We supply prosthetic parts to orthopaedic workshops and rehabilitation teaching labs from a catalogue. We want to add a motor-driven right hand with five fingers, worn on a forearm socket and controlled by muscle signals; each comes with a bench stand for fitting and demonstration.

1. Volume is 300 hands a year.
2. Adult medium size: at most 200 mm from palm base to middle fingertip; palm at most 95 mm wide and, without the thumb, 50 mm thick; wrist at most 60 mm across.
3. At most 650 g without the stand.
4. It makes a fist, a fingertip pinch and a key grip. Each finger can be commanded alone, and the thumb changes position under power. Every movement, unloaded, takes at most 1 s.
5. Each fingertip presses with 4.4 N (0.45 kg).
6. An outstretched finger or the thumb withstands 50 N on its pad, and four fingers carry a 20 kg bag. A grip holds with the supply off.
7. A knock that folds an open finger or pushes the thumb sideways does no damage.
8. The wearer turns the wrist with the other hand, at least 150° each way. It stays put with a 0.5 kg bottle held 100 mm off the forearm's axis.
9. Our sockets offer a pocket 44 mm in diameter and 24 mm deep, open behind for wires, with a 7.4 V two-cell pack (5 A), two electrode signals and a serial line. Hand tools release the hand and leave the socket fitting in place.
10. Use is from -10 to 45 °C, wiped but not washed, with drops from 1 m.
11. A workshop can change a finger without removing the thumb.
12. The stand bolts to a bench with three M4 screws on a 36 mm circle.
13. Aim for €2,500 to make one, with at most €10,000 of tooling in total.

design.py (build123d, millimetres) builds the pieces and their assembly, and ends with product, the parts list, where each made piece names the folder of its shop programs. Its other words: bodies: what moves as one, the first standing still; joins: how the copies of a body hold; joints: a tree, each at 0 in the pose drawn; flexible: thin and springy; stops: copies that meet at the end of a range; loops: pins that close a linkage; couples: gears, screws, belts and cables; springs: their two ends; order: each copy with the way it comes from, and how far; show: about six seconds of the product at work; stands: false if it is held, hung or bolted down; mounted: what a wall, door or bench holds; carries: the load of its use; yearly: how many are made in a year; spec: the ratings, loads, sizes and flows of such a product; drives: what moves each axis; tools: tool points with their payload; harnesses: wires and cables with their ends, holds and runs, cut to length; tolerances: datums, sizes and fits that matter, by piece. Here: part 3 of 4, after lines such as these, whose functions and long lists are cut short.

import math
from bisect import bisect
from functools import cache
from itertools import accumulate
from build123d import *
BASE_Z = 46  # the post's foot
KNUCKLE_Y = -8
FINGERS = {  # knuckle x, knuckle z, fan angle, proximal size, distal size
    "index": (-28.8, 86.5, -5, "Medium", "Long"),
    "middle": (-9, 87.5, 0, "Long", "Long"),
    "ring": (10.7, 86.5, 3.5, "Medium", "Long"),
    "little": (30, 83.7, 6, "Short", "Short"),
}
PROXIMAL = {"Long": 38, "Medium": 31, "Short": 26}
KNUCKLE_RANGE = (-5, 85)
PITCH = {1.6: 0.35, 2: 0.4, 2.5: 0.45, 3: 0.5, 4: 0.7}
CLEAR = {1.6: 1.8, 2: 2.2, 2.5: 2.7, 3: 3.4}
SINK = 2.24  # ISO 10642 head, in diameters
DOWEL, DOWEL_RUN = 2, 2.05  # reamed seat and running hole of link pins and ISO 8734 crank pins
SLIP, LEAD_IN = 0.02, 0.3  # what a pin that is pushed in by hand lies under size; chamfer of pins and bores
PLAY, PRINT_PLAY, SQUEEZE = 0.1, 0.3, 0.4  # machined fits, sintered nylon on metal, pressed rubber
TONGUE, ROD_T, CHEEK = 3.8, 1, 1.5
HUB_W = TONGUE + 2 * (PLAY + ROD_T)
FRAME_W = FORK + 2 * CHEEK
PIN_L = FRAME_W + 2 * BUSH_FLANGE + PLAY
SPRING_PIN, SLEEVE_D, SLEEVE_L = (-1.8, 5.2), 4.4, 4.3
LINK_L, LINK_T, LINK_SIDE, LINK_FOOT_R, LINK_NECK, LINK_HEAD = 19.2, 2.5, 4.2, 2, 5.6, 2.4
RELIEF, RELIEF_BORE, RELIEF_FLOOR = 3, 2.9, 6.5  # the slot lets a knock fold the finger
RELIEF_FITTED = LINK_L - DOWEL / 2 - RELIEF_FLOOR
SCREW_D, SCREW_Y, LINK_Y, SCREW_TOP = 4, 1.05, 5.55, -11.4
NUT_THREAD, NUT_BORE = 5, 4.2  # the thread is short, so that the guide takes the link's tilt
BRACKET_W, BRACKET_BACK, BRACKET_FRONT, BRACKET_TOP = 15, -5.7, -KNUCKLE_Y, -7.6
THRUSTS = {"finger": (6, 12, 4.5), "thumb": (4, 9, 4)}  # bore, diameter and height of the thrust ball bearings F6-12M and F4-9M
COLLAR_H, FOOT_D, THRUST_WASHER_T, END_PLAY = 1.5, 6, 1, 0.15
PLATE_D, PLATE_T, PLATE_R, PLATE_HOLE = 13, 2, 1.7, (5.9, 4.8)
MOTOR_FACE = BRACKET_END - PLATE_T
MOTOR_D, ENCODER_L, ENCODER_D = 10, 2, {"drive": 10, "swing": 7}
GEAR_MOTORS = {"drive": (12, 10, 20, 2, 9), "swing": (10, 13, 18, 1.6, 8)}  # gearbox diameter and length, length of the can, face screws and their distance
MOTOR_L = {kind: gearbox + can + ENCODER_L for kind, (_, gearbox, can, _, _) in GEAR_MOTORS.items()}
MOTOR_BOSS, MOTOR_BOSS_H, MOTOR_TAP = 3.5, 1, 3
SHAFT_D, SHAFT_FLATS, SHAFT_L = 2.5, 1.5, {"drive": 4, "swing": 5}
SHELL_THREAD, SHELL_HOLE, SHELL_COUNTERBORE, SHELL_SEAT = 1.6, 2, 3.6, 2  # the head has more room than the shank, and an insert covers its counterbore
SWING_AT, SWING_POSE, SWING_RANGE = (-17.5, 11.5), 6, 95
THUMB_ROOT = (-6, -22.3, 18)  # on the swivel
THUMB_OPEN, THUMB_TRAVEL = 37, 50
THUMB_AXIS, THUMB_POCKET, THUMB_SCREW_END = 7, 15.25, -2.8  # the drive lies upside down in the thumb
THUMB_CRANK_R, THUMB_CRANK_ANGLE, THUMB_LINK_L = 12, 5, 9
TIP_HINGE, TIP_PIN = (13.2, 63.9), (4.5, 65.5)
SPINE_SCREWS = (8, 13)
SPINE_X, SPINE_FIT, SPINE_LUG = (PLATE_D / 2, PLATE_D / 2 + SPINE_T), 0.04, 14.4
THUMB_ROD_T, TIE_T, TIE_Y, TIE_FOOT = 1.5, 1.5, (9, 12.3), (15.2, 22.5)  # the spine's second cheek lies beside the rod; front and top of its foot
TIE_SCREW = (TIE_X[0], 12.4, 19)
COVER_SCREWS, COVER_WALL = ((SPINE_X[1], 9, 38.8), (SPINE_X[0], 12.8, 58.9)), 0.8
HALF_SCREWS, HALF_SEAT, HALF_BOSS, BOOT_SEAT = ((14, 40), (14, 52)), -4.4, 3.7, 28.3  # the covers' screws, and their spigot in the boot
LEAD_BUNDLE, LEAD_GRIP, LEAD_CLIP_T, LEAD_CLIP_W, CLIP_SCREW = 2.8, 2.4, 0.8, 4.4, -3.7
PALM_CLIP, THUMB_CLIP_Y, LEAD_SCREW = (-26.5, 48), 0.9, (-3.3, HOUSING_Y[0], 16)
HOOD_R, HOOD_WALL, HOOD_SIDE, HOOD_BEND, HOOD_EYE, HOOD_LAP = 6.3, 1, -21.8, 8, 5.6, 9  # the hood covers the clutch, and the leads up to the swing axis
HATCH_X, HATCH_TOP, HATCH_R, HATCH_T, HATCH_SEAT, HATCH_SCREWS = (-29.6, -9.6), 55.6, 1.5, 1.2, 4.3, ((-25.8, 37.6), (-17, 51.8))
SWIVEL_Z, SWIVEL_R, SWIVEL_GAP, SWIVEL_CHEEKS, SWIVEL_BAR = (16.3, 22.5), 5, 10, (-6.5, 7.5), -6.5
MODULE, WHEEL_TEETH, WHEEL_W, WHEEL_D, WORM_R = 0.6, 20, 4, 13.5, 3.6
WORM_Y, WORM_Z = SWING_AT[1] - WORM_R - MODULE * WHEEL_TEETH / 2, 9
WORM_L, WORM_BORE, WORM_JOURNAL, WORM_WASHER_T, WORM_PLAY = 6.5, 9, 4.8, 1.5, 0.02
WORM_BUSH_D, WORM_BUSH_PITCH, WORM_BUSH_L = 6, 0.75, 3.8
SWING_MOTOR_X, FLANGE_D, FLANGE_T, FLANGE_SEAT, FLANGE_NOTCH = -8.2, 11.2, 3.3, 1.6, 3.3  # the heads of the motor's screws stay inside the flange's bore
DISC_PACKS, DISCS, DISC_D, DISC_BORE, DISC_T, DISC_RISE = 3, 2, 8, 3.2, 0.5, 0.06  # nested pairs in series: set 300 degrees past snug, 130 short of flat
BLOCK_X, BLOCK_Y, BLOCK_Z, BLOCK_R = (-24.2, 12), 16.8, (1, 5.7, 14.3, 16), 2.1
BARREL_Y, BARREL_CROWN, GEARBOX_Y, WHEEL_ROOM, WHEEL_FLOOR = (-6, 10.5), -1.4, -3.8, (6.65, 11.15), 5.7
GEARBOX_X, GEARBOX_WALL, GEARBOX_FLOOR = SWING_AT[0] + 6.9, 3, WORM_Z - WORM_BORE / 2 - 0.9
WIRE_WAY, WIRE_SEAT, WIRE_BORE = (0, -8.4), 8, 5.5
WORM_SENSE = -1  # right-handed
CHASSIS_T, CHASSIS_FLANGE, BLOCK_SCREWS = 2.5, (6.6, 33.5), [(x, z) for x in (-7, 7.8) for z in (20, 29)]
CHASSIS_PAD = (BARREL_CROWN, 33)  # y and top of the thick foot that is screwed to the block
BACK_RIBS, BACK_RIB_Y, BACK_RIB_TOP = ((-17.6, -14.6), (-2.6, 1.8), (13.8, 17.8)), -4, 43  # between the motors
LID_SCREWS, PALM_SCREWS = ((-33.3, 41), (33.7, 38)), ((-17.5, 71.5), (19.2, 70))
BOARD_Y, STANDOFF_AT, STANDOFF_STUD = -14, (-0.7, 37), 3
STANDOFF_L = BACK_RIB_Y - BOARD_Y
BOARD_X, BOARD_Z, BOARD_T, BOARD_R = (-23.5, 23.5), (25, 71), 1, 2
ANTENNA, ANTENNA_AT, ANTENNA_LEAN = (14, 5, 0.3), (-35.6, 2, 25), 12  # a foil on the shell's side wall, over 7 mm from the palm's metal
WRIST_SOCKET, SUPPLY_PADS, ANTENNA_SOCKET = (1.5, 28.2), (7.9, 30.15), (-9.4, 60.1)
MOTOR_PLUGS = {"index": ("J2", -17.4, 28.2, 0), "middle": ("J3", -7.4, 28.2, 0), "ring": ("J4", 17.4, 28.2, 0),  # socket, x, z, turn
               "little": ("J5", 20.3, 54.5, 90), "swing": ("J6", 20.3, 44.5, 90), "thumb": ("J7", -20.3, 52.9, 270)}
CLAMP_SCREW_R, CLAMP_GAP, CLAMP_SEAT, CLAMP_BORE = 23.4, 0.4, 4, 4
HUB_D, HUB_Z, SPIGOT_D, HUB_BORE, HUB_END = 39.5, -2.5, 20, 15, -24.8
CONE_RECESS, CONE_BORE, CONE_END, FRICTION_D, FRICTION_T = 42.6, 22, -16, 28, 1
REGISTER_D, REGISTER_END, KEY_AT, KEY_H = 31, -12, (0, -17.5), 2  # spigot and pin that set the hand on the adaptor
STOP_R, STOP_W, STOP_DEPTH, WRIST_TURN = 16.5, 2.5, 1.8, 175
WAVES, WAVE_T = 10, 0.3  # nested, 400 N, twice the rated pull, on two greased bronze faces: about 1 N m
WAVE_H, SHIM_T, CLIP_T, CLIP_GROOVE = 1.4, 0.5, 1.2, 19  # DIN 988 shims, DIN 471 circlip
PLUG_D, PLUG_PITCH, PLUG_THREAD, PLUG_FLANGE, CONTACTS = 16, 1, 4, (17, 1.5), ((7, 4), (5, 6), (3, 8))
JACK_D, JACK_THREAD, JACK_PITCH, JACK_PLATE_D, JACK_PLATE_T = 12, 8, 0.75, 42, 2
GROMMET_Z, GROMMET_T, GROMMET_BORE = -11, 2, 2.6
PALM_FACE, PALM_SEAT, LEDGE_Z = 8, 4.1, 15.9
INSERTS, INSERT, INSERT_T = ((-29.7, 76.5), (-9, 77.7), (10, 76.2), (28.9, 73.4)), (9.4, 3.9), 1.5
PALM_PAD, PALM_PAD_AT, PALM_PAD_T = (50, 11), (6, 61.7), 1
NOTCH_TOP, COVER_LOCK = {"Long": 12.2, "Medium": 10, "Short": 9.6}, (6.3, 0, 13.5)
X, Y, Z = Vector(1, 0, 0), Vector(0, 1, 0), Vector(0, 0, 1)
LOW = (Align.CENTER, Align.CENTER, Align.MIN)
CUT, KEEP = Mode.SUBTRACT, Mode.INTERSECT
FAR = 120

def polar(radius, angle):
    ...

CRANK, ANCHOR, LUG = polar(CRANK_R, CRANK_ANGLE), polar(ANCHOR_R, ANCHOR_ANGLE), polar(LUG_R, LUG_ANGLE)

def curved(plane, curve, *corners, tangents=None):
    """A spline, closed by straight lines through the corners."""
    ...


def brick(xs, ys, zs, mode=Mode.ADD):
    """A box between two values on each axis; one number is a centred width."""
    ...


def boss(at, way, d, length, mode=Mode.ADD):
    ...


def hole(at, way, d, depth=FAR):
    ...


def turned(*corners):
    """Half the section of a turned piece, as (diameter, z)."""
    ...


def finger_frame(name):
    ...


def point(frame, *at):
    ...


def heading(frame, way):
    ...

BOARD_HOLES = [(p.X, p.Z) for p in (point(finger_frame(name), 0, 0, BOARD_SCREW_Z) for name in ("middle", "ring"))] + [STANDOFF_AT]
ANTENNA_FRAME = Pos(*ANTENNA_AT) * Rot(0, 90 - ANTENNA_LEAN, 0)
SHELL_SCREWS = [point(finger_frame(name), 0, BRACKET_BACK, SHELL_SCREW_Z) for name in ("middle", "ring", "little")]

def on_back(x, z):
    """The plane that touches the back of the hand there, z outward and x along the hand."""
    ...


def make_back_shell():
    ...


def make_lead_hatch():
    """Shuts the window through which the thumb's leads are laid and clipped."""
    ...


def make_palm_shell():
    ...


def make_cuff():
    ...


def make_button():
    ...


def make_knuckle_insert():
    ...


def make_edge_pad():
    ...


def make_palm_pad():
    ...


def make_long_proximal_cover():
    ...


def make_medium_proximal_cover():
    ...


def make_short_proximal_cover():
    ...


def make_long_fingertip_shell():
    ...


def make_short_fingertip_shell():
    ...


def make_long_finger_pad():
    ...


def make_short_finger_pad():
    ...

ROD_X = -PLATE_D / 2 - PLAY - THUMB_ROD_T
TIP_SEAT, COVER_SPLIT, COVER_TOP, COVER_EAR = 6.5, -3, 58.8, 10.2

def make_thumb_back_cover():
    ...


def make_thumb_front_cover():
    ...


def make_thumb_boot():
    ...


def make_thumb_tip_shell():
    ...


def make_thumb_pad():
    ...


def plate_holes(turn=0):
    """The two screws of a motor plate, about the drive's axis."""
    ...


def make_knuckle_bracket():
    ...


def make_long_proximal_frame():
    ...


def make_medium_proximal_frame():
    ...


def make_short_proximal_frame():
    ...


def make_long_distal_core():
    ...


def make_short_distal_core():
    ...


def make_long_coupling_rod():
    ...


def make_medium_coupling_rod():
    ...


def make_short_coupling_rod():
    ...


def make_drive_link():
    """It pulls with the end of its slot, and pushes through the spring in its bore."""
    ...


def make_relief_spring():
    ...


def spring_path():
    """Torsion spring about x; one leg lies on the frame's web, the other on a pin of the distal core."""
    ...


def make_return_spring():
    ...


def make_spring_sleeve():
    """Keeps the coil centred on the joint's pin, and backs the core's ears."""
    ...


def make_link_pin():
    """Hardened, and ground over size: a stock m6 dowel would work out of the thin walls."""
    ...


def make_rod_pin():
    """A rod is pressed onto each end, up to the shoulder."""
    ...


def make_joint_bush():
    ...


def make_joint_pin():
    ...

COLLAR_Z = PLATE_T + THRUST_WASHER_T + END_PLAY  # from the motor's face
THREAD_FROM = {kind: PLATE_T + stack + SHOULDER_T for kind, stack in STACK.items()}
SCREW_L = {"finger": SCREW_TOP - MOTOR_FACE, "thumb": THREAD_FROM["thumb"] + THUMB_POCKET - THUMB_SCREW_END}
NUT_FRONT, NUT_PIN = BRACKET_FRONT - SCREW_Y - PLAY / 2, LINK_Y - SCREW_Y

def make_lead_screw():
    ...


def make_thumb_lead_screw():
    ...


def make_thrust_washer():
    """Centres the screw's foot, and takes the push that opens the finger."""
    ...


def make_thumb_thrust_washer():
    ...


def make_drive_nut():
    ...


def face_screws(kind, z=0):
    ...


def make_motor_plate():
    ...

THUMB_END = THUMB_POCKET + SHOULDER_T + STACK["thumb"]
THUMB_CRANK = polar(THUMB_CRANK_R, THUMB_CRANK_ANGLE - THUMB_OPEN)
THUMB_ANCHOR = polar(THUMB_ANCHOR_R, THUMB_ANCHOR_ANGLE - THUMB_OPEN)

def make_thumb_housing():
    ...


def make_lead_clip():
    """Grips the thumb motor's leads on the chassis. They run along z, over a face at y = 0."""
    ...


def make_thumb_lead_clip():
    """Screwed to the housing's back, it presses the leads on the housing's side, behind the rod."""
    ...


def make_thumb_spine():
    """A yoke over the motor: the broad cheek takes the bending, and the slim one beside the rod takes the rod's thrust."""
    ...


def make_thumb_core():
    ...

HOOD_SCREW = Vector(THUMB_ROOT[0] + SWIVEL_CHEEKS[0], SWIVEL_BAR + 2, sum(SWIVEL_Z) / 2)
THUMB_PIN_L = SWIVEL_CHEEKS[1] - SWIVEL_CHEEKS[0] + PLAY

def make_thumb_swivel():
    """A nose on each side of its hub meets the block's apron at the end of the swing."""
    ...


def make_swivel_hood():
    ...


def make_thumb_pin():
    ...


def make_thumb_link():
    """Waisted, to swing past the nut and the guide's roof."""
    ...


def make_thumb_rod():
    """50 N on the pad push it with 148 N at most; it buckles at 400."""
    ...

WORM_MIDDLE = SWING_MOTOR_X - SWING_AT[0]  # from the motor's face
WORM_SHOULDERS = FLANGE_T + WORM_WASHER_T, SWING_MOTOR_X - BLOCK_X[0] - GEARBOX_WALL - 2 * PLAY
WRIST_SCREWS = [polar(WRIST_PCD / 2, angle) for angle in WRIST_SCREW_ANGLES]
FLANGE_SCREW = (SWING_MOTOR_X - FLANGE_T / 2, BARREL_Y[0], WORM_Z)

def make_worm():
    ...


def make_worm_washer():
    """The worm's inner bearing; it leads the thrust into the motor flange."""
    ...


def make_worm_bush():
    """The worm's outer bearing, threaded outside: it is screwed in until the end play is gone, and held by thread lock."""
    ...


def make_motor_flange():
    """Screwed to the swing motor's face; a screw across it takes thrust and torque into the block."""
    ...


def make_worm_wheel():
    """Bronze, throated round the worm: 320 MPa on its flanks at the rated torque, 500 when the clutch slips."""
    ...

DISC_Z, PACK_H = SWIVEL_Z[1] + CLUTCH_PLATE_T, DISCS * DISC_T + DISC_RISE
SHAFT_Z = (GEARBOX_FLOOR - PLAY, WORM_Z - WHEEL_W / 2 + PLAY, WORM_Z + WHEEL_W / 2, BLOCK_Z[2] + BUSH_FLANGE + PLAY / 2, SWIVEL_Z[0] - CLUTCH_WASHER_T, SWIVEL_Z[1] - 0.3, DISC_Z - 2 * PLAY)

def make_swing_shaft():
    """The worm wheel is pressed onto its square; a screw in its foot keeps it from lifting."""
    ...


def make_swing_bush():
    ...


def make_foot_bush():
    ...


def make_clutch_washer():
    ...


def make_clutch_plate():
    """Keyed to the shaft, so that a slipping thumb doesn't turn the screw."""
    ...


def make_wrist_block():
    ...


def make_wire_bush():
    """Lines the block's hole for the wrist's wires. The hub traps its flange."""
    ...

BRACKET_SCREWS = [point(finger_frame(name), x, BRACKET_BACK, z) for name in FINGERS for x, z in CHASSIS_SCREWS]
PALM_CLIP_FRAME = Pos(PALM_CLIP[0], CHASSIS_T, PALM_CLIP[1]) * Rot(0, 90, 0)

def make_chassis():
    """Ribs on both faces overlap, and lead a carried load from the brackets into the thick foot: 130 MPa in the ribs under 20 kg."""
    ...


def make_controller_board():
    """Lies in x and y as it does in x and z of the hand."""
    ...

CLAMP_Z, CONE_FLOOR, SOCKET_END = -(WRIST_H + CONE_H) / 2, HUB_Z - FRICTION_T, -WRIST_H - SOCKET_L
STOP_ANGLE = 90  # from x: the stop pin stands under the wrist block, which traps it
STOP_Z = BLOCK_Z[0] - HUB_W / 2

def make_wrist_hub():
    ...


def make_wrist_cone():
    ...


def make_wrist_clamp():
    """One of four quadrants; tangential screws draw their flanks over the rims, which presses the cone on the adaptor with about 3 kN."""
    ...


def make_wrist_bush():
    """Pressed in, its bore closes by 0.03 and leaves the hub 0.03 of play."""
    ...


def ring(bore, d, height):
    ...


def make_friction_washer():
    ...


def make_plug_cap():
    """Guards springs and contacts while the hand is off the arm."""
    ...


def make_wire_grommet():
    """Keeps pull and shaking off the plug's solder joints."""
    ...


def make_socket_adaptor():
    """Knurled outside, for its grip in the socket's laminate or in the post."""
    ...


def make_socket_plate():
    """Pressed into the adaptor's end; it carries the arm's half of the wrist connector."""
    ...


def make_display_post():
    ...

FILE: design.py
# ---- Bought parts

SCREWS = {  # standard, thread, length, head diameter, head height, key
    "Pivot screw, thread lock": ("ISO7045", 2, 4, 4, 1.6, 0),
    "Rod screw, thread lock": ("ISO7045", 2, 3, 4, 1.6, 0),
    "Board screw, thread lock": ("ISO7045", 2, 4, 4, 1.6, 0),
    "Shell screw, thread lock": ("ISO4762", SHELL_THREAD, 5, 3, 1.6, 1.5),
    "Tip screw, thread lock": ("ISO4762", 2, 6, 3.8, 2, 1.5),
    "Cover screw, thread lock": ("ISO7045", 1.6, 3, 3.2, 1.3, 0),
    "Finger cover screw, thread lock": ("ISO10642", 2, 3, 0, 0, 1.3),
    "Thumb cover screw": ("TAPPING", 1.6, 5, 3, 1.3, 0),
    "Lid screw": ("TAPPING", 2.2, 6.5, 4.2, 1.8, 0),
    "Plate screw, thread lock": ("ISO4762", 1.6, 5, 3, 1.6, 1.5),
    "Swing motor screw, thread lock": ("ISO4762", 1.6, 4, 3, 1.6, 1.5),
    "Clamp screw, thread lock": ("ISO4762", 2, 8, 3.8, 2, 1.5),
    "Wrist screw, thread lock": ("ISO4762", 3, 8, 5.5, 3, 2.5),
    "Shaft screw, thread lock": ("ISO7380", 3, 4, 5.7, 1.65, 2),
    "Clutch screw, thread lock": ("ISO7380", 3, 8, 5.7, 1.65, 2),
    "Motor screw, thread lock": ("ISO10642", 2, 4, 0, 0, 1.3),
    "Spine screw, thread lock": ("ISO10642", 2, 5, 0, 0, 1.3),
    "Bracket screw, thread lock": ("ISO10642", 2, 16, 0, 0, 1.3),
    "Flange screw, thread lock": ("ISO10642", 2, 6, 0, 0, 1.3),
    "Chassis screw, thread lock": ("ISO10642", 3, 8, 0, 0, 2),
}
BLACK_SCREWS = ("Tip screw, thread lock", "Cover screw, thread lock", "Finger cover screw, thread lock", "Clamp screw, thread lock")
CRANK_PIN_L = 10


def make_screw(name="Board screw, thread lock"):
    standard, d, length, head, height, key = SCREWS[name]
    with BuildPart() as screw:
        boss((0, 0, 0), -Z, d, length)
        chamfer(screw.edges().sort_by(Axis.Z)[0], 0.12 * d)
        if standard == "ISO10642":
            Cone(d / 2, SINK * d / 2, (SINK - 1) * d / 2, align=(Align.CENTER, Align.CENTER, Align.MAX))
        if standard == "ISO7380":
            revolve(curved(Plane.XZ, ((head / 2, 0.15 * height), (0.4 * head, 0.62 * height), (0.2 * head, height)), (0, height), (0, 0), (head / 2, 0)), Axis.Z)
        elif head:
            boss((0, 0, 0), Z, head, height)
            fillet(screw.edges().sort_by(Axis.Z)[-1], height * (0.1 if key else 0.5))
        with BuildSketch(Plane.XY.offset(height)):
            if key:
                RegularPolygon(key / 2, 6, major_radius=False)
            else:
                Rectangle(d, d / 4)
                Rectangle(d / 4, d)
        extrude(amount=-0.45 * d, mode=CUT)
    return screw.part


def make_crank_pin():
    with BuildPart() as dowel:
        boss((0, 0, 0), Z, DOWEL, CRANK_PIN_L)
        chamfer(dowel.edges().filter_by(GeomType.CIRCLE), DOWEL / 10)
    return dowel.part


def make_gear_motor(kind="drive"):
    d, gearbox, _, thread, _ = GEAR_MOTORS[kind]
    with BuildPart() as motor:
        boss((0, 0, 0), -Z, ENCODER_D[kind], MOTOR_L[kind])
        chamfer(motor.edges().sort_by(Axis.Z)[0], LEAD_IN)
        boss((0, 0, 0), -Z, MOTOR_D, MOTOR_L[kind] - ENCODER_L)
        boss((0, 0, 0), -Z, d, gearbox)
        boss((0, 0, 0), Z, MOTOR_BOSS, MOTOR_BOSS_H)
        hole((0, 0, -4), Z, SHAFT_D + 0.03)
        for at in face_screws(kind):
            hole(at, -Z, thread, MOTOR_TAP)
    return motor.part


def make_motor_shaft(kind="drive"):
    with BuildPart() as shaft:
        boss((0, 0, -3.95), Z, SHAFT_D - SLIP, SHAFT_L[kind] + 3.95)
        with PolarLocations(0, 2):
            brick(5, (SHAFT_FLATS / 2, 5), (MOTOR_BOSS_H + 0.5, FAR), CUT)
    return shaft.part


def make_thrust_shaft_washer(kind="finger"):
    bore, d, _ = THRUSTS[kind]
    return ring(bore, d - 0.2, 1.2)


def make_thrust_bearing(kind="finger"):
    """The housing washer with the caged balls."""
    bore, d, height = THRUSTS[kind]
    with BuildPart() as bearing:
        revolve(turned((bore + 1, 1.2), (d - 1, 1.2), (d - 1, height - 1.2), (d, height - 1.2), (d, height), (bore + 0.2, height), (bore + 0.2, height - 1.2), (bore + 1, height - 1.2)), Axis.Z)
    return bearing.part


def make_disc_spring():
    """As set."""
    with BuildPart() as disc:
        revolve(turned((DISC_BORE, DISC_RISE), (DISC_D, 0), (DISC_D, DISC_T), (DISC_BORE, DISC_T + DISC_RISE)), Axis.Z)
    return disc.part


def make_wave_washer():
    def edge(d):
        return Edge.make_spline([(*polar(d / 2, a), (WAVE_H - WAVE_T) / 2 * (1 + math.cos(math.radians(3 * a)))) for a in range(0, 360, 10)], periodic=True)

    with BuildPart() as washer:
        extrude(Face.make_surface_from_curves(edge(21.4), edge(25.6)), WAVE_T, Z)
    return washer.part


def make_circlip():
    with BuildPart() as clip:
        with BuildSketch():
            with Locations((0, 0.5)):
                Circle(CLIP_GROOVE / 2 + 2.1)
            with Locations((0, -10)):
                Rectangle(11.6, 6)
            Circle(CLIP_GROOVE / 2, mode=CUT)
            with Locations((0, -10)):
                Rectangle(3.6, 10, mode=CUT)
            with Locations((-3.8, -10.9), (3.8, -10.9)):
                Circle(1, mode=CUT)
        extrude(amount=CLIP_T)
    return clip.part


def make_standoff():
    with BuildPart() as standoff:
        with BuildSketch():
            RegularPolygon(2, 6, major_radius=False, rotation=30)
        extrude(amount=STANDOFF_L)
        boss((0, 0, 0), -Z, 2, STANDOFF_STUD)
        hole((0, 0, STANDOFF_L), -Z, 2, STANDOFF_L / 2)
    return standoff.part


def make_antenna():
    with BuildPart() as foil:
        Box(*ANTENNA, align=LOW)
    return foil.part


def make_wrist_plug():
    """It turns with the hand; its rings slide in the socket."""
    with BuildPart() as plug:
        with BuildSketch():
            RegularPolygon(PLUG_FLANGE[0] / 2, 6, major_radius=False)
        extrude(amount=-PLUG_FLANGE[1])
        boss((0, 0, 0), Z, PLUG_D, PLUG_THREAD)
        for d, length in CONTACTS:
            boss((0, 0, 0), -Z, d, length)
    return plug.part


def make_wrist_socket():
    plug = HUB_END - SOCKET_END - JACK_PLATE_T
    with BuildPart() as socket:
        with BuildSketch():
            RegularPolygon(JACK_D / 2, 6)
        extrude(amount=plug - PLUG_FLANGE[1] - 0.5)
        boss((0, 0, 0), -Z, JACK_THREAD, JACK_PLATE_T + 1)
        for d, length in CONTACTS:
            hole((0, 0, plug), -Z, d + PLAY, length + 0.5)
    return socket.part


# ---- Where each copy lies, what it moves with, what holds it, and its step in the assembly

PLACES, BODIES = {}, {"stand": []}
JOINS, JOINTS, LOOPS, COUPLES, DRIVES, SPRINGS, ORDER = [], [], [], [], [], [], []
MOTORS = {}
HAND = Pos(0, 0, BASE_Z)
SWIVEL = HAND * Pos(*SWING_AT) * Rot(0, 0, -90 - SWING_POSE)
THUMB = SWIVEL * Pos(*THUMB_ROOT) * Rot(THUMB_OPEN, 0, 0)


def place(piece, body_name, location):
    PLACES.setdefault(piece, []).append(location)
    BODIES.setdefault(body_name, []).append(f"{piece}-{len(PLACES[piece])}")
    return BODIES[body_name][-1]


def facing(frame, at, way, x=None):
    return frame * Plane(origin=at, x_dir=x, z_dir=way).location


def put(copies, frame=HAND, way=Z, travel=25):
    return {"put": [copies] if isinstance(copies, str) else list(copies), "from": heading(frame, way), "travel": travel}

def fit(piece, body_name, frame, spots, way, travel=12):
    """Screws, pins or bushes that come in from one side."""
    return put([place(piece, body_name, facing(frame, at, way)) for at in spots], frame, way, travel)


def joined(step, how, *others):
    JOINS.extend([copy, other, how] for copy in step["put"] for other in others)
    return step


def group(name, first, *steps):
    ORDER.append({"group": name, "steps": [{"put": put(first)["put"]}, *steps]})
    return "@" + name


def joint(name, on, moves, frame, at, way, kind="hinge", **more):
    JOINTS.append({"name": name, "type": kind, "on": on, "moves": moves, "at": point(frame, *at), "axis": heading(frame, way), **more})


def loop(first, second, frame, at):
    LOOPS.append({"between": [first, second], "at": point(frame, *at), "axis": heading(frame, X)})


def bushes(host, body_name, frame, *hinges):
    return [joined(fit("Joint bush", body_name, frame, [(side * FRAME_W / 2, *at) for at in hinges], X * side), "press", host) for side in (1, -1)]


def joint_pins(body_name, frame, *hinges, piece="Joint pin", length=PIN_L, middle=0):
    """Headed pins from one side, their screws from the other."""
    return [fit(piece, body_name, frame, [(middle, *at) for at in hinges], X, 16), fit("Pivot screw, thread lock", body_name, frame, [(middle - length / 2, *at) for at in hinges], -X)]


def link_pin(body_name, frame, at, *hosts, piece="Link pin"):
    return joined(fit(piece, body_name, frame, [(0, *at)], X), "press", *hosts)


DRIVE_PIECES = {"finger": ("Thrust washer", "Lead screw", "Thrust bearing", "Thrust bearing washer"),
                "thumb": ("Thumb thrust washer", "Thumb lead screw", "Thumb thrust bearing", "Thumb thrust bearing washer")}


def screw_drive(name, kind, on, frame, plate_turn=0):
    """Motor, plate, washer, lead screw and bearing; frame stands on the motor's face."""
    turning, plate = f"{name} screw", frame * Rot(0, 0, plate_turn)
    washer, screw, bearing, race = DRIVE_PIECES[kind]
    MOTORS[name] = place("Drive motor", on, plate), place("Drive motor shaft", turning, frame)
    screw, seat = place(screw, turning, frame), frame * Pos(0, 0, COLLAR_Z + COLLAR_H)
    joint(turning, on, turning, frame, (0, 0, COLLAR_Z), Z)
    unit = group(f"{name} drive", MOTORS[name], put(place("Motor plate", on, plate), frame), fit("Motor screw, thread lock", on, plate, face_screws("drive", PLATE_T), Z),
                 fit(washer, on, frame, [(0, 0, PLATE_T)], Z), put(screw, frame), put([place(bearing, on, seat), place(race, turning, seat)], frame))
    return screw, [put(unit, frame, -Z, 32), fit("Plate screw, thread lock", on, plate, plate_holes(), -Z)]


def nut_and_link(name, on, pulls, frame, axis_y, crank, link, length, way, screw, relief=0):
    """The nut lies where the link from the crank reaches it, below the crank (way -1) or above."""
    y = axis_y + NUT_PIN
    z = crank[1] + way * math.sqrt(length**2 - (y - crank[0]) ** 2)
    nut = place("Drive nut", f"{name} nut", frame * Pos(0, axis_y, z))
    along = Vector(0, crank[0] - y, crank[1] - z) / length
    link = place(link, f"{name} link", facing(frame, (0 if relief else -LINK_T / 2, y, z), X, along))
    joint(f"{name} nut", on, f"{name} nut", frame, (0, axis_y, z), Z * -way, "slide")
    joint(f"{name} link", f"{name} nut", f"{name} link", frame, (0, y, z), X)
    steps = [put(link, frame, Y), link_pin(f"{name} nut", frame, (y, z), nut)]
    if relief:  # a knock folds the finger: the crank pin runs down the slot against the relief spring
        joint(f"{name} relief", f"{name} link", f"{name} crank pin", frame, (0, *crank), -along, "slide", range=(0, relief), after={f"{name} knuckle": KNUCKLE_RANGE[1]})
        floor, end = (along * reach + (0, y, z) for reach in (RELIEF_FLOOR, RELIEF_FLOOR + RELIEF_FITTED))
        steps.append(fit("Relief spring", f"{name} link", frame, [floor], along, 16))  # a blade through the slot holds it down while the crank pin goes in
        SPRINGS.append({"copy": steps[-1]["put"][0], "from": [f"{name} link", point(frame, *floor)], "to": [f"{name} crank pin", point(frame, *end)]})
    loop(f"{name} crank pin" if relief else f"{name} link", pulls, frame, (0, *crank))
    COUPLES.append({"follows": f"{name} screw", "drive": f"{name} nut", "ratio": -360 / PITCH[SCREW_D], "between": [screw, nut]})
    return group(f"{name} nut", nut, *steps)


def finger(name):
    size, tip = FINGERS[name][3:]
    frame, length = HAND * finger_frame(name), PROXIMAL[size]
    upper = frame * Pos(0, 0, length)
    proximal, distal, coupling = (f"{name} {part}" for part in ("proximal", "distal", "rods"))
    bracket, link = place("Knuckle bracket", "palm", frame), place(f"{size} proximal frame", proximal, frame)
    core = place(f"{tip} distal core", distal, upper)
    rods = [place(f"{size} coupling rod", coupling, facing(frame, (x, 0, 0), X, Y)) for x in (-HUB_W / 2, HUB_W / 2 - ROD_T)]
    spring = place("Return spring", proximal, upper)
    joint(f"{name} knuckle", "palm", proximal, frame, (0, 0, 0), -X, range=KNUCKLE_RANGE, after={f"{name} relief": 0})
    joint(f"{name} middle joint", proximal, distal, upper, (0, 0, 0), -X)
    joint(coupling, "palm", coupling, frame, (0, *ANCHOR), -X)
    loop(coupling, distal, upper, (0, *LUG))
    screw, drive = screw_drive(name, "finger", "palm", frame * Pos(0, SCREW_Y, MOTOR_FACE))
    nut = nut_and_link(name, "palm", proximal, frame, SCREW_Y, CRANK, "Drive link", LINK_L, -1, screw, RELIEF)
    DRIVES.append({"joint": f"{name} knuckle", "by": MOTORS[name], "rated": 0.62, "peak": 0.74, "speed": 113, "brake": True})
    SPRINGS.append({"copy": spring, "from": [proximal, point(upper, *spring_path() @ 0)], "to": [distal, point(upper, *spring_path() @ 1)]})
    return group(
        f"{name} finger", bracket, put(nut, frame, Y), *drive,
        put(group(coupling, rods[0], link_pin(coupling, frame, ANCHOR, *rods, piece="Rod pin"), link_pin(coupling, upper, LUG, *rods, piece="Rod pin")), frame, -X),
        put(group(distal, core, link_pin(distal, upper, SPRING_PIN, core)), frame, X), put(rods[1], frame, X),
        put(group(f"{name} spring", spring, fit("Spring sleeve", distal, upper, [(-SLEEVE_L / 2, 0, 0)], X)), frame, -(spring_path() % 1), 12),
        put(group(proximal, link, *bushes(link, proximal, frame, (0, 0), (0, length))), frame, -Y),
        fit("Crank pin", f"{name} crank pin", frame, [(-CRANK_PIN_L / 2, *CRANK)], X),
        put(place(f"{size} proximal cover", proximal, frame), frame, Z, 95), fit("Finger cover screw, thread lock", proximal, frame, [COVER_LOCK], X),
        *joint_pins("palm", frame, (0, 0)), *joint_pins(distal, upper, (0, 0)),
        joined(put(place(f"{tip} finger pad", distal, upper), frame, Z, 45), "glue", core),
        joined(put(place(f"{tip} fingertip shell", distal, upper), frame, -Y), "glue", core))


def thumb():
    swivel, housing = place("Thumb swivel", "swivel", SWIVEL), place("Thumb housing", "thumb", THUMB)
    spine, core = place("Thumb spine", "thumb", THUMB), place("Thumb core", "thumb tip", THUMB)
    boot, cover, shell = place("Thumb boot", "thumb", THUMB), place("Thumb back cover", "thumb", THUMB), place("Thumb tip shell", "thumb tip", THUMB)
    rod = place("Thumb rod", "thumb rod", facing(THUMB, (ROD_X, *THUMB_ANCHOR), X, Vector(0, *TIP_PIN) - (0, *THUMB_ANCHOR)))
    joint("thumb bend", "swivel", "thumb", THUMB, (0, 0, 0), -X, range=(THUMB_OPEN - THUMB_TRAVEL, THUMB_OPEN))
    joint("thumb tip joint", "thumb", "thumb tip", THUMB, (0, *TIP_HINGE), -X)
    joint("thumb rod", "swivel", "thumb rod", THUMB, (ROD_X + THUMB_ROD_T / 2, *THUMB_ANCHOR), -X)
    loop("thumb rod", "thumb tip", THUMB, (ROD_X + THUMB_ROD_T / 2, *TIP_PIN))
    screw, drive = screw_drive("thumb", "thumb", "thumb", THUMB * Pos(0, THUMB_AXIS, THUMB_END + PLATE_T) * Rot(0, 180, 0), 90)
    nut = nut_and_link("thumb", "thumb", "swivel", THUMB, THUMB_AXIS, THUMB_CRANK, "Thumb link", THUMB_LINK_L, 1, screw)
    DRIVES.append({"joint": "thumb bend", "by": MOTORS["thumb"], "rated": 1.35, "peak": 1.6, "speed": 63, "brake": True})
    across = {"length": THUMB_PIN_L, "middle": sum(SWIVEL_CHEEKS) / 2}
    return group(
        "thumb", housing, *bushes(housing, "thumb", THUMB, (0, 0)), put(nut, THUMB, -X), *drive,
        put(group("thumb spine", spine, *bushes(spine, "thumb", THUMB, TIP_HINGE)), THUMB, Z, 60), fit("Motor screw, thread lock", "thumb", THUMB, [TIE_SCREW], -X),
        fit("Spine screw, thread lock", "thumb", THUMB, [(SPINE_X[1], THUMB_AXIS, z) for z in SPINE_SCREWS], X),
        put(swivel, THUMB, -Z), *joint_pins("swivel", THUMB, (0, 0), piece="Thumb root pin", **across), *joint_pins("swivel", THUMB, THUMB_CRANK, piece="Thumb crank pin", **across),
        put(core, THUMB), *joint_pins("thumb tip", THUMB, TIP_HINGE), put(rod, THUMB, -X),
        fit("Rod screw, thread lock", "swivel", THUMB, [(ROD_X - PLAY, *THUMB_ANCHOR)], -X),
        put(place("Thumb lead clip", "thumb", THUMB), THUMB, -X), fit("Cover screw, thread lock", "thumb", THUMB, [-Y * LEAD_CLIP_T + LEAD_SCREW], -Y),
        put(boot, THUMB, Z, 95), joined(put(cover, THUMB, X), "press", boot), put(place("Thumb front cover", "thumb", THUMB), THUMB, -X),
        fit("Thumb cover screw", "thumb", THUMB, [(HALF_SEAT, *at) for at in HALF_SCREWS], -X),
        fit("Cover screw, thread lock", "thumb", THUMB, [X * COVER_WALL + at for at in COVER_SCREWS], X),
        fit("Pivot screw, thread lock", "thumb tip", THUMB, [(ROD_X - PLAY, *TIP_PIN)], -X),
        put(shell, THUMB), fit("Tip screw, thread lock", "thumb tip", THUMB, [(TIP_SEAT, *TIP_PIN)], X),
        joined(put(place("Thumb pad", "thumb tip", THUMB), THUMB, Y), "glue", shell))


def swing_drive():
    frame = facing(HAND, (SWING_MOTOR_X, WORM_Y, WORM_Z), -X, -Y)
    mount = frame * Rot(0, 0, -90)
    MOTORS["swing"] = place("Swing motor", "palm", mount), place("Swing motor shaft", "worm", frame)
    block, worm, wheel = place("Wrist block", "palm", HAND), place("Worm", "worm", frame), place("Worm wheel", "swivel", SWIVEL * Pos(0, 0, WORM_Z))
    for piece in ("Swing motor shaft", "Worm"):
        PLACES[piece][0] = turning = frame * Rot(0, 0, WORM_SENSE * WHEEL_TEETH * SWING_POSE)
    joint("thumb swing", "palm", "swivel", SWIVEL, (0, 0, WORM_Z), -Z, range=(0, SWING_RANGE))
    joint("worm", "palm", "worm", frame, (0, 0, WORM_MIDDLE), Z)
    COUPLES.append({"follows": "worm", "drive": "thumb swing", "ratio": WORM_SENSE * WHEEL_TEETH, "between": [worm, wheel]})
    DRIVES.append({"joint": "thumb swing", "by": MOTORS["swing"], "rated": 0.4, "peak": 0.7, "speed": 107, "brake": True})
    unit = group("swing drive", MOTORS["swing"], put(place("Motor flange", "palm", mount), frame), fit("Swing motor screw, thread lock", "palm", mount, face_screws("swing", FLANGE_SEAT), Z),
                 fit("Worm washer", "palm", frame, [(0, 0, FLANGE_T)], Z), put(worm, frame))
    return group(
        "wrist block", block, joined(fit("Foot bush", "palm", HAND, [(*SWING_AT, WHEEL_ROOM[0])], Z, 28), "press", block),
        joined(fit("Swing bush", "palm", HAND, [(*SWING_AT, BLOCK_Z[2])], Z, 20), "press", block), put(unit, HAND, X, 40),
        fit("Flange screw, thread lock", "palm", HAND, [FLANGE_SCREW], -Y), joined(fit("Worm bush", "palm", frame, [(0, 0, WORM_SHOULDERS[1] + WORM_PLAY)], Z), "glue", block),  # thread lock
        joined(put(place("Wire bush", "palm", HAND * Pos(*WIRE_WAY)), HAND, -Z), "press", block),
        put(wheel, HAND, Y), joined(put(place("Swing shaft", "swivel", SWIVEL)), "press", wheel), fit("Shaft screw, thread lock", "swivel", SWIVEL, [(0, 0, SHAFT_Z[0])], -Z))


def clutch():
    """A 2 mm key, straight down the swing axis, draws up the screw until the thumb slips at its torque; thread lock holds it."""
    steps = [fit("Clutch plate", "swivel", SWIVEL, [(0, 0, SWIVEL_Z[1])], Z, 6)]
    for pack, k in (divmod(n, DISCS) for n in range(DISC_PACKS * DISCS)):
        flip = Pos(0, 0, DISC_T + DISC_RISE) * Rot(180, 0, 0) if pack % 2 else Pos()
        steps.append(put(place("Disc spring", "swivel", SWIVEL * Pos(0, 0, DISC_Z + pack * PACK_H + k * DISC_T) * flip), travel=6))
    return [*steps, fit("Clutch screw, thread lock", "swivel", SWIVEL, [(0, 0, DISC_Z + DISC_PACKS * PACK_H)], Z)]


def lead_covers():
    """The thumb's leads are threaded through hood and hatch, laid in the open window and clipped there; then the hatch shuts it."""
    return [{"put": [place("Swivel hood", "swivel", SWIVEL)], "path": [(0, 0, 14), (0, 40, 0)]}, fit("Pivot screw, thread lock", "swivel", SWIVEL, [HOOD_SCREW - X * HOOD_WALL], -X),
            put(place("Lead clip", "palm", HAND * PALM_CLIP_FRAME), HAND, Y), fit("Cover screw, thread lock", "palm", HAND * PALM_CLIP_FRAME, [(CLIP_SCREW, LEAD_CLIP_T, 0)], Y),
            put(place("Lead hatch", "palm", HAND), HAND, Y), fit("Board screw, thread lock", "palm", HAND, [(x, HATCH_SEAT, z) for x, z in HATCH_SCREWS], Y)]


def hand():
    joint("wrist", "stand", "palm", HAND, (0, 0, CONE_FLOOR), Z, range=(-WRIST_TURN, WRIST_TURN), holds_by=["Wrist bush-1", "Wrist hub-1"])
    hub, cone, cap = place("Wrist hub", "palm", HAND), place("Wrist cone", "stand", HAND), place("Plug cap", "stand", HAND)
    front, back = place("Palm shell", "palm", HAND), place("Back shell", "palm", HAND)
    post, adaptor = place("Display post", "stand", HAND), place("Socket adaptor", "stand", HAND)
    stack = (("Friction washer", "stand", FRICTION_T), ("Shim ring", "palm", SHIM_T), ("Wave washer", "palm", WAVE_H), *[("Wave washer", "palm", WAVE_T)] * (WAVES - 1),
             ("Shim ring", "palm", SHIM_T), ("Circlip", "palm", CLIP_T))
    fingers = [finger(name) for name in FINGERS]
    quadrants = [HAND * Rot(0, 0, 45 + 90 * k) for k in range(4)]
    steps = [
        {"put": [hub]}, joined(fit("Stop pin", "palm", HAND, [(*polar(STOP_R, STOP_ANGLE), STOP_Z)], -Z), "press", hub),
        put(place("Wrist plug", "palm", HAND * Pos(0, 0, HUB_END)), HAND, -Z), joined(fit("Wire grommet", "palm", HAND, [(0, 0, GROMMET_Z)], Z, 15), "press", hub),
        put(swing_drive()), fit("Wrist screw, thread lock", "palm", HAND, [(*at, BLOCK_Z[1]) for at in WRIST_SCREWS], Z),
        put(place("Chassis", "palm", HAND), HAND, -Y), fit("Chassis screw, thread lock", "palm", HAND, [(x, CHASSIS_PAD[0], z) for x, z in BLOCK_SCREWS], -Y),
        fit("Standoff", "palm", HAND, [(STANDOFF_AT[0], BACK_RIB_Y, STANDOFF_AT[1])], -Y),
        fit("Clutch washer", "swivel", SWIVEL, [(0, 0, SHAFT_Z[4])], Z, 14),
        put(group("palm shell", front, joined(put(place("Edge pad", "palm", HAND), HAND, X), "glue", front),
                  joined(put(place("Antenna", "palm", HAND * ANTENNA_FRAME), ANTENNA_FRAME, Z - Y, 30), "glue", front),
                  joined(put(place("Palm pad", "palm", facing(HAND, (PALM_PAD_AT[0], PALM_FACE, PALM_PAD_AT[1]), Y, X)), HAND, Y), "glue", front)), HAND, Y, 45),
        fit("Board screw, thread lock", "palm", HAND, [(x, PALM_SEAT, z) for x, z in PALM_SCREWS], Y),
        *(step for k in (3, 2, 1, 0) for step in (put(fingers[k], HAND, -Y - X * (k == 3), 30), fit("Bracket screw, thread lock", "palm", HAND, BRACKET_SCREWS[2 * k : 2 * k + 2], -Y, 20))),
        fit("Board washer", "palm", HAND, [(x, KNUCKLE_Y + BRACKET_BACK, z) for x, z in BOARD_HOLES[:2]], -Y),
        put(place("Controller board", "palm", facing(HAND, (0, BOARD_Y, 0), -Y, X)), HAND, -Y),
        fit("Board screw, thread lock", "palm", HAND, [(x, BOARD_Y - BOARD_T, z) for x, z in BOARD_HOLES], -Y),
        {"put": [thumb()], "path": [(0, 0, SHAFT_Z[-1] - SWIVEL_Z[0] + 0.2), (0, 40, 0)]}, *clutch(), *lead_covers(),
        put(group("back shell", back, joined(put(place("Button", "palm", HAND), HAND, Y), "glue", back)), HAND, -Y, 30),
        fit("Shell screw, thread lock", "palm", HAND, [at - Y * SHELL_SEAT for at in SHELL_SCREWS], -Y), fit("Lid screw", "palm", HAND, [(x, PALM_SEAT, z) for x, z in LID_SCREWS], Y),
        joined(put([place("Knuckle insert", "palm", HAND * on_back(*at).offset(0.2 - INSERT_T).location) for at in INSERTS], HAND, -Y), "press", back),  # picked out to reach the screws
        joined(put(place("Cuff", "palm", HAND), HAND, -Z, 35), "glue", hub),
        put(group("wrist cone", cone, joined(put(place("Wrist bush", "stand", HAND)), "press", cone)), HAND, -Z),
        *(put(place(piece, on, HAND * Pos(0, 0, CONE_END - depth)), HAND, -Z) for (piece, on, _), depth in zip(stack, accumulate(s[2] for s in stack))),
        joined(put(cap, HAND, -Z), "press", cone),
        put(group("post", post, put(group(
            "adaptor", adaptor, joined(fit("Stop pin", "stand", HAND, [(*KEY_AT, CLAMP_Z + KEY_H - HUB_W / 2)], Z), "press", adaptor),
            joined(put(place("Socket plate", "stand", HAND * Pos(0, 0, SOCKET_END)), HAND, -Z), "press", adaptor),
            fit("Wrist socket", "stand", HAND, [(0, 0, SOCKET_END + JACK_PLATE_T)], Z, 30)))), HAND, -Z, 35),
        *(joined(put(place("Wrist clamp", "stand", at), at, X + Y), "clamp", cone, adaptor) for at in quadrants),
        *(fit("Clamp screw, thread lock", "stand", at, [(CLAMP_SEAT, CLAMP_SCREW_R, CLAMP_Z)], X) for at in quadrants)]
    JOINS.append([adaptor, post, "press"])
    ORDER.extend(steps)


hand()


def copies(piece, shape):
    return [location * shape for location in PLACES[piece]]


if __name__ == "__main__":
    assembly = Compound(children=[
        *copies("Knuckle bracket", make_knuckle_bracket()),  # Knuckle bracket
        *copies("Thumb housing", make_thumb_housing()),  # Thumb housing
        *copies("Thumb swivel", make_thumb_swivel()),  # Thumb swivel
        *copies("Thumb spine", make_thumb_spine()),  # Thumb spine
        *copies("Thumb core", make_thumb_core()),  # Thumb core
        *copies("Wrist block", make_wrist_block()),  # Wrist block
        *copies("Chassis", make_chassis()),  # Chassis
        *copies("Long distal core", make_long_distal_core()),  # Long distal core
        *copies("Short distal core", make_short_distal_core()),  # Short distal core
        *copies("Motor plate", make_motor_plate()),  # Motor plate
        *copies("Wrist cone", make_wrist_cone()),  # Wrist cone
        *copies("Wrist clamp", make_wrist_clamp()),  # Wrist clamp
        *copies("Plug cap", make_plug_cap()),  # Plug cap
        *copies("Socket adaptor", make_socket_adaptor()),  # Socket adaptor
        *copies("Socket plate", make_socket_plate()),  # Socket plate
        *copies("Motor flange", make_motor_flange()),  # Motor flange
        *copies("Long proximal frame", make_long_proximal_frame()),  # Long proximal frame
        *copies("Medium proximal frame", make_medium_proximal_frame()),  # Medium proximal frame
        *copies("Short proximal frame", make_short_proximal_frame()),  # Short proximal frame
        *copies("Joint pin", make_joint_pin()),  # Joint pin
        *copies("Thumb root pin", make_thumb_pin()),  # Thumb root pin
        *copies("Thumb crank pin", make_thumb_pin()),  # Thumb crank pin
        *copies("Lead screw", make_lead_screw()),  # Lead screw
        *copies("Thumb lead screw", make_thumb_lead_screw()),  # Thumb lead screw
        *copies("Worm", make_worm()),  # Worm
        *copies("Swing shaft", make_swing_shaft()),  # Swing shaft
        *copies("Wrist hub", make_wrist_hub()),  # Wrist hub
        *copies("Long coupling rod", make_long_coupling_rod()),  # Long coupling rod
        *copies("Medium coupling rod", make_medium_coupling_rod()),  # Medium coupling rod
        *copies("Short coupling rod", make_short_coupling_rod()),  # Short coupling rod
        *copies("Drive link", make_drive_link()),  # Drive link
        *copies("Thumb link", make_thumb_link()),  # Thumb link
        *copies("Thumb rod", make_thumb_rod()),  # Thumb rod
        *copies("Link pin", make_link_pin()),  # Link pin
        *copies("Rod pin", make_rod_pin()),  # Rod pin
        *copies("Stop pin", make_link_pin()),  # Stop pin
        *copies("Return spring", make_return_spring()),  # Return spring
        *copies("Relief spring", make_relief_spring()),  # Relief spring
        *copies("Joint bush", make_joint_bush()),  # Joint bush
        *copies("Swing bush", make_swing_bush()),  # Swing bush
        *copies("Foot bush", make_foot_bush()),  # Foot bush
        *copies("Worm bush", make_worm_bush()),  # Worm bush
        *copies("Thrust washer", make_thrust_washer()),  # Thrust washer
        *copies("Thumb thrust washer", make_thumb_thrust_washer()),  # Thumb thrust washer
        *copies("Clutch washer", make_clutch_washer()),  # Clutch washer
        *copies("Clutch plate", make_clutch_plate()),  # Clutch plate
        *copies("Drive nut", make_drive_nut()),  # Drive nut
        *copies("Worm wheel", make_worm_wheel()),  # Worm wheel
        *copies("Worm washer", make_worm_washer()),  # Worm washer
        *copies("Wrist bush", make_wrist_bush()),  # Wrist bush
        *copies("Friction washer", make_friction_washer()),  # Friction washer
        *copies("Wire bush", make_wire_bush()),  # Wire bush
        *copies("Spring sleeve", make_spring_sleeve()),  # Spring sleeve
        *copies("Back shell", make_back_shell()),  # Back shell
        *copies("Long proximal cover", make_long_proximal_cover()),  # Long proximal cover
        *copies("Medium proximal cover", make_medium_proximal_cover()),  # Medium proximal cover
        *copies("Short proximal cover", make_short_proximal_cover()),  # Short proximal cover
        *copies("Long fingertip shell", make_long_fingertip_shell()),  # Long fingertip shell
        *copies("Short fingertip shell", make_short_fingertip_shell()),  # Short fingertip shell
        *copies("Thumb back cover", make_thumb_back_cover()),  # Thumb back cover
        *copies("Thumb front cover", make_thumb_front_cover()),  # Thumb front cover
        *copies("Thumb tip shell", make_thumb_tip_shell()),  # Thumb tip shell
        *copies("Palm shell", make_palm_shell()),  # Palm shell
        *copies("Lead clip", make_lead_clip()),  # Lead clip
        *copies("Thumb lead clip", make_thumb_lead_clip()),  # Thumb lead clip
        *copies("Swivel hood", make_swivel_hood()),  # Swivel hood
        *copies("Lead hatch", make_lead_hatch()),  # Lead hatch
        *copies("Cuff", make_cuff()),  # Cuff
        *copies("Button", make_button()),  # Button
        *copies("Knuckle insert", make_knuckle_insert()),  # Knuckle insert
        *copies("Edge pad", make_edge_pad()),  # Edge pad
        *copies("Palm pad", make_palm_pad()),  # Palm pad
        *copies("Long finger pad", make_long_finger_pad()),  # Long finger pad
        *copies("Short finger pad", make_short_finger_pad()),  # Short finger pad
        *copies("Thumb pad", make_thumb_pad()),  # Thumb pad
        *copies("Thumb boot", make_thumb_boot()),  # Thumb boot
        *copies("Wire grommet", make_wire_grommet()),  # Wire grommet
        *copies("Display post", make_display_post()),  # Display post
        *copies("Controller board", make_controller_board()),  # Controller board
        *copies("Drive motor", make_gear_motor()),  # Drive motor
        *copies("Drive motor shaft", make_motor_shaft()),  # Drive motor shaft
        *copies("Swing motor", make_gear_motor("swing")),  # Swing motor
        *copies("Swing motor shaft", make_motor_shaft("swing")),  # Swing motor shaft
        *copies("Thrust bearing", make_thrust_bearing()),  # Thrust bearing
        *copies("Thrust bearing washer", make_thrust_shaft_washer()),  # Thrust bearing washer
        *copies("Thumb thrust bearing", make_thrust_bearing("thumb")),  # Thumb thrust bearing
        *copies("Thumb thrust bearing washer", make_thrust_shaft_washer("thumb")),  # Thumb thrust bearing washer
        *copies("Wave washer", make_wave_washer()),  # Wave washer
        *copies("Shim ring", ring(SPIGOT_D, FRICTION_D, SHIM_T)),  # Shim ring
        *copies("Circlip", make_circlip()),  # Circlip
        *copies("Standoff", make_standoff()),  # Standoff
        *copies("Antenna", make_antenna()),  # Antenna
        *copies("Board washer", ring(CLEAR[2], 5, 0.3)),  # Board washer
        *copies("Wrist plug", make_wrist_plug()),  # Wrist plug
        *copies("Wrist socket", make_wrist_socket()),  # Wrist socket
        *copies("Disc spring", make_disc_spring()),  # Disc spring
        *copies("Clutch screw, thread lock", make_screw("Clutch screw, thread lock")),  # Clutch screw, thread lock
        *copies("Pivot screw, thread lock", make_screw("Pivot screw, thread lock")),  # Pivot screw, thread lock
        *copies("Rod screw, thread lock", make_screw("Rod screw, thread lock")),  # Rod screw, thread lock
        *copies("Board screw, thread lock", make_screw("Board screw, thread lock")),  # Board screw, thread lock
        *copies("Shell screw, thread lock", make_screw("Shell screw, thread lock")),  # Shell screw, thread lock
        *copies("Tip screw, thread lock", make_screw("Tip screw, thread lock")),  # Tip screw, thread lock
        *copies("Cover screw, thread lock", make_screw("Cover screw, thread lock")),  # Cover screw, thread lock
        *copies("Finger cover screw, thread lock", make_screw("Finger cover screw, thread lock")),  # Finger cover screw, thread lock
        *copies("Thumb cover screw", make_screw("Thumb cover screw")),  # Thumb cover screw
        *copies("Lid screw", make_screw("Lid screw")),  # Lid screw
        *copies("Plate screw, thread lock", make_screw("Plate screw, thread lock")),  # Plate screw, thread lock
        *copies("Swing motor screw, thread lock", make_screw("Swing motor screw, thread lock")),  # Swing motor screw, thread lock
        *copies("Clamp screw, thread lock", make_screw("Clamp screw, thread lock")),  # Clamp screw, thread lock
        *copies("Wrist screw, thread lock", make_screw("Wrist screw, thread lock")),  # Wrist screw, thread lock
        *copies("Shaft screw, thread lock", make_screw("Shaft screw, thread lock")),  # Shaft screw, thread lock
        *copies("Motor screw, thread lock", make_screw("Motor screw, thread lock")),  # Motor screw, thread lock
        *copies("Spine screw, thread lock", make_screw("Spine screw, thread lock")),  # Spine screw, thread lock
        *copies("Bracket screw, thread lock", make_screw("Bracket screw, thread lock")),  # Bracket screw, thread lock
        *copies("Chassis screw, thread lock", make_screw("Chassis screw, thread lock")),  # Chassis screw, thread lock
        *copies("Flange screw, thread lock", make_screw("Flange screw, thread lock")),  # Flange screw, thread lock
        *copies("Crank pin", make_crank_pin()),  # Crank pin
    ])

WHITE, GREY = "#e4e6f6 paint", "#454a52"
MADE = {  # material and finish: pieces
    ("aluminium 7075-T6", "black anodised aluminium"): ["Knuckle bracket", "Thumb housing", "Thumb swivel", "Thumb spine", "Thumb core", "Wrist block", "Chassis", "Drive link"],
    ("aluminium 7075-T6", "aluminium"): ["Long proximal frame", "Medium proximal frame", "Short proximal frame", "Long distal core", "Short distal core", "Motor plate", "Motor flange"],
    ("aluminium 6061-T6", "aluminium"): ["Wrist cone", "Wrist clamp", "Plug cap", "Socket adaptor", "Socket plate"],
    ("stainless steel 303", "stainless steel"): ["Wrist hub"],
    ("stainless spring steel 301", "blackened steel"): ["Long coupling rod", "Medium coupling rod", "Short coupling rod", "Thumb link", "Thumb rod", "Return spring"],
    ("stainless spring steel 301", "stainless steel"): ["Relief spring"],
    ("stainless steel 420", "stainless steel"): ["Joint pin", "Thumb root pin", "Thumb crank pin", "Link pin", "Rod pin", "Stop pin", "Lead screw", "Thumb lead screw", "Worm", "Swing shaft"],
    ("phosphor bronze", "bronze"): ["Joint bush", "Swing bush", "Foot bush", "Worm bush", "Worm washer", "Worm wheel", "Drive nut", "Thrust washer", "Thumb thrust washer", "Clutch washer", "Clutch plate",
                                    "Wrist bush", "Friction washer"],
    ("acetal (POM)", "white plastic"): ["Wire bush"],
    ("acetal (POM)", "black plastic"): ["Spring sleeve"],
    ("PA12", WHITE): ["Back shell", "Long proximal cover", "Medium proximal cover", "Short proximal cover", "Long fingertip shell", "Short fingertip shell", "Thumb back cover", "Thumb front cover", "Thumb tip shell"],
    ("PA12", GREY + " paint"): ["Palm shell", "Swivel hood", "Lead hatch"],
    ("PA12", "white plastic"): ["Lead clip", "Thumb lead clip"],
    ("rubber EPDM", GREY + " rubber"): ["Cuff", "Button", "Knuckle insert", "Edge pad", "Palm pad", "Long finger pad", "Short finger pad", "Thumb pad", "Thumb boot", "Wire grommet"],
    ("acetal (POM)", "#f4601e plastic"): ["Display post"],
    ("FR4", "green"): ["Controller board"],
}

# ---- Wiring
# VBAT: 7.4 V from the two-cell pack in the wearer's socket, 5 A, through wrist socket and plug to J9 and a slow 5 A fuse; the socket's switch cuts it.
# VM: VBAT behind fuse and polarity switch. It feeds U2 (thumb bend, index), U3 (middle, ring) and U4 (thumb swing, little), chopped at 1 A a motor.
# Five digits at their rated torque draw 4.3 A. Each motor has a resettable fuse against a shorted bridge: it holds 1.5 A at 20 C and 1.05 A at 60 C, so no grip trips it.
# A stall is seen by shunt and encoder and switched off; if the processor hangs, its independent watchdog resets it, and a pull-down puts all bridges to sleep.
# +3V3: from U5, 150 mA, for processor, radio and the palm's encoders. +3V3_THUMB: from U9, short-proof, for the one encoder whose leads move.
# Each motor's six leads reach its socket, J2 to J7, with its encoder's lines. The thumb's pass beside its root pin, under the boot, and up the swing axis.
# Unlike pin-outs have unlike plugs: four ways at J1, five at the USB service port J8, six at J2 to J6, seven at the thumb's J7.
# The radio's antenna hangs on J10.
# At power-on each axis finds its zero on a metal stop, by its shunt's current. There are no brakes: screws and worm lock themselves.
# Two electrode signals and a serial line come in through the wrist plug to J1.
WRIST_NETS = ("EMG1", "EMG2", "RX", "TX")

def motor_nets(name):
    """By pin. The thumb's plug has seven ways, the first left empty, so that it fits no other socket."""
    supply, first = ("+3V3_THUMB", 2) if name == "thumb" else ("+3V3", 1)
    return dict(enumerate((f"{name.upper()}_M1", f"{name.upper()}_M2", supply, f"{name.upper()}_A", f"{name.upper()}_B", "GND"), first))


def motor_leads(name, frame, at, out, row, *runs, amps=0.85, **more):
    """Two motor leads and four of the encoder, crimped into one plug."""
    wires = (("AWG28 flex red", amps), ("AWG28 flex black", amps), ("AWG32 flex orange", 0.01), ("AWG32 flex yellow", 0.001), ("AWG32 flex green", 0.001), ("AWG32 flex brown", 0.01))
    return {
        "name": f"{name.capitalize()} motor", "after": "Controller board-1",
        "ends": {"motor": {"on": MOTORS[name][0], "by": "lead", "at": point(frame, *at), "out": heading(frame, out), "row": heading(frame, row), "pitch": 0.8},
                 "board": {"board": "Controller board-1", "ref": MOTOR_PLUGS[name][0], "keyed": "by a named label on each plug", "fitted_in_place": name == "thumb"}},
        "runs": runs,
        "wires": [[net, f"motor.{k}", f"board.{pin}", *wire] for k, ((pin, net), wire) in enumerate(zip(motor_nets(name).items(), wires), 1)],
        **more,
    }


def led(frame, *spots):
    return [point(frame, *at) for at in spots]


def finger_leads(name, length, *spots):
    return motor_leads(name, HAND * finger_frame(name), (0, SCREW_Y - MOTOR_D / 3, MOTOR_FACE - MOTOR_L["drive"]), -Z, X, ["motor", length, *led(HAND, *spots), "board"])


THUMB_LEADS = Vector(polar(MOTOR_D / 2, 225)) + (0, THUMB_AXIS, THUMB_END + PLATE_T + MOTOR_L["drive"] - ENCODER_L / 2)
PLUG_TOP = HUB_END + PLUG_THREAD
HARNESSES = [
    finger_leads("index", 26, (-20, -13, 8.5)),
    finger_leads("middle", 25, (-8, -13.5, 9.5)),
    finger_leads("ring", 30, (12, -13.5, 8.5)),
    finger_leads("little", 71, (19, -10, 8), (17, -12.5, 12), (22, -14, 19), (26, -14.2, 27), (26.5, -14.6, 44), (30.5, -15.3, 50)),
    motor_leads("swing", HAND, (SWING_MOTOR_X + MOTOR_L["swing"], WORM_Y, WORM_Z + 2.5), X + Z, Y,
                ["motor", 50, *led(HAND, (28.5, 1, 16), (32, -4, 22), (32, -10, 30), (30, -14, 38), (32, -15, 43)), "board"], amps=0.65),
    motor_leads("thumb", THUMB, THUMB_LEADS, -X - Y - 3 * Z, X - Y, ["motor", 39, *led(THUMB, (-4.8, 1.2, 44), (-5.8, 0.9, 32), (-7.5, 0.6, 25)), "thumb clip"],
                {"via": ["thumb clip", 70, *led(THUMB, (-9.8, 3.5, 7)), *led(SWIVEL, (-16.6, -11, 25.8), (-14, -3.8, 26.5), (-7, -1.5, 29.5), (-0.5, 0, 33.5)),
                         *led(HAND, (-18.5, 8.5, 39.5), (-20.5, 5, 45)), "palm clip"], "cover": "braid"},
                ["palm clip", 38, *led(HAND, (-33.5, 3.2, 48), (-35.8, -1, 47.5), (-35.5, -9, 46), (-32, -15, 49)), "board"],
                holds={"thumb clip": {"by": "Thumb lead clip-1", "at": point(THUMB, -(PLATE_D + LEAD_GRIP) / 2, THUMB_CLIP_Y, LEAD_SCREW[2]), "along": heading(THUMB, -Z)},
                       "palm clip": {"by": "Lead clip-1", "at": point(HAND * PALM_CLIP_FRAME, 0, LEAD_GRIP / 2, 0), "along": -X, "after": "Lead clip-1"}}, after="@thumb"),
    {"name": "Antenna", "after": "Controller board-1",
     "ends": {"antenna": {"on": "Antenna-1", "by": "lead", "at": point(HAND * ANTENNA_FRAME, 0, -ANTENNA[1] / 2, ANTENNA[2] + 0.4), "out": -Y + 0.2 * X},
              "radio": {"on": "Controller board-1", "by": "U.FL", "at": point(HAND, ANTENNA_SOCKET[0] + 0.5, BOARD_Y - BOARD_T - 1.25, ANTENNA_SOCKET[1]), "out": -Y, "exit": -Z}},  # J10
     "runs": [["antenna", 55, *led(HAND, (-32.5, -9, 27), (-26, -16, 33), (-18, -18.3, 44), (-10, -17.6, 52)), "radio"]],
     "cables": [{"kind": "coax 0.81", "d": 0.81, "from": "antenna", "to": "radio"}]},
    {"name": "Wrist", "after": "Controller board-1",
     "ends": {"plug": {"on": "Wrist plug-1", "by": "solder", "at": point(HAND, 0, 0, PLUG_TOP), "out": Z, "after": "Wrist plug-1",
                       "pins": {str(k + 1): point(HAND, *polar(2.2, 60 * k), PLUG_TOP) for k in range(6)}},
              "signals": {"board": "Controller board-1", "ref": "J1", "fitted_in_place": True},
              "supply": {"board": "Controller board-1", "ref": "J9", "out": -Y - 2 * Z}},
     "holds": {"grommet": {"by": "Wire grommet-1", "at": point(HAND, 0, 0, GROMMET_Z + GROMMET_T / 2), "along": Z},
               "fork": {"at": point(HAND, 0.5, -10.5, 8), "along": Z - Y}},
     "runs": [["plug", 10, "grommet", 22, *led(HAND, (0, -4, -4), (*WIRE_WAY, 3)), "fork"], ["fork", 18, "signals"], ["fork", 25, "supply"]],
     "wires": [[net, f"plug.{k}", f"signals.{k}", f"AWG30 silicone {colour}", 0.001] for k, (net, colour) in enumerate(zip(WRIST_NETS, ("white", "grey", "green", "yellow")), 1)]
     + [["GND", "plug.5", "supply.2", "AWG22 PTFE black", 4.5], ["VBAT", "plug.6", "supply.1", "AWG22 PTFE red", 4.5]]},
]
# A screw drive, with MoS2 grease (friction 0.1 in thread and guide), takes 0.353 N mm for each newton at the nut: 117 N at 0.85 A, 139 N at 1 A.
# 50 N on a straight finger's pad put 1290 N on link, nut and bearing, and 50 N on the thumb's pad 480 N.
# The drive motor is the 10 x 20 coreless can, wound for 35000 rpm at 7.4 V (2 mN m an ampere), with two planetary stages of 90 per cent each
# The swing motor is the 10 x 18 can with three stages. With friction 0.1 in mesh, thrust faces and bushes its 0.08 N m give 0.44 N m at the thumb, and 0.7 at 1 A.
DRIVE_MOTOR = "planetary gear motor 12 mm, 32:1, coreless motor 10 x 20, 7.4 V, 0.85 A, 1090 rpm unloaded, 0.041 N m, encoder, shaft with two flats"
SWING_MOTOR = "planetary gear motor 10 mm, 100:1, coreless motor 10 x 18, 7.4 V, 0.65 A, 360 rpm unloaded, 0.08 N m, encoder, shaft with two flats"
THRUST = {"finger": "thrust ball bearing F6-12M, 6 x 12 x 4.5, 1590 N static", "thumb": "thrust ball bearing F4-9M, 4 x 9 x 4, 640 N static"}


def thread(male, d, pitch, start, end, at=Vector()):
    return {"male": male, "d": d, "pitch": pitch, "from": at + Z * start, "to": at + Z * end}


MOTOR_THREADS = {kind: [thread(False, d, PITCH[d], 0, -MOTOR_TAP, at) for at in face_screws(kind)] for kind, (_, _, _, d, _) in GEAR_MOTORS.items()}
MORE = {
    "Return spring": {"flexible": True},
    "Stop pin": {"folder": "link_pin"},
    "Thumb root pin": {"folder": "thumb_pin"},
    "Thumb crank pin": {"folder": "thumb_pin"},
    **{pieces[1]: {"threads": [thread(True, SCREW_D, PITCH[SCREW_D], THREAD_FROM[kind], SCREW_L[kind])]} for kind, pieces in DRIVE_PIECES.items()},
    "Drive nut": {"threads": [thread(False, SCREW_D, PITCH[SCREW_D], -NUT_THREAD / 2, NUT_THREAD / 2)]},
    "Worm bush": {"threads": [thread(True, WORM_BUSH_D, WORM_BUSH_PITCH, 0, WORM_BUSH_L)]},
    "Wrist block": {"threads": [{"male": False, "d": WORM_BUSH_D, "pitch": WORM_BUSH_PITCH, "from": [BLOCK_X[0], WORM_Y, WORM_Z], "to": [BLOCK_X[0] + GEARBOX_WALL, WORM_Y, WORM_Z]}]},
}
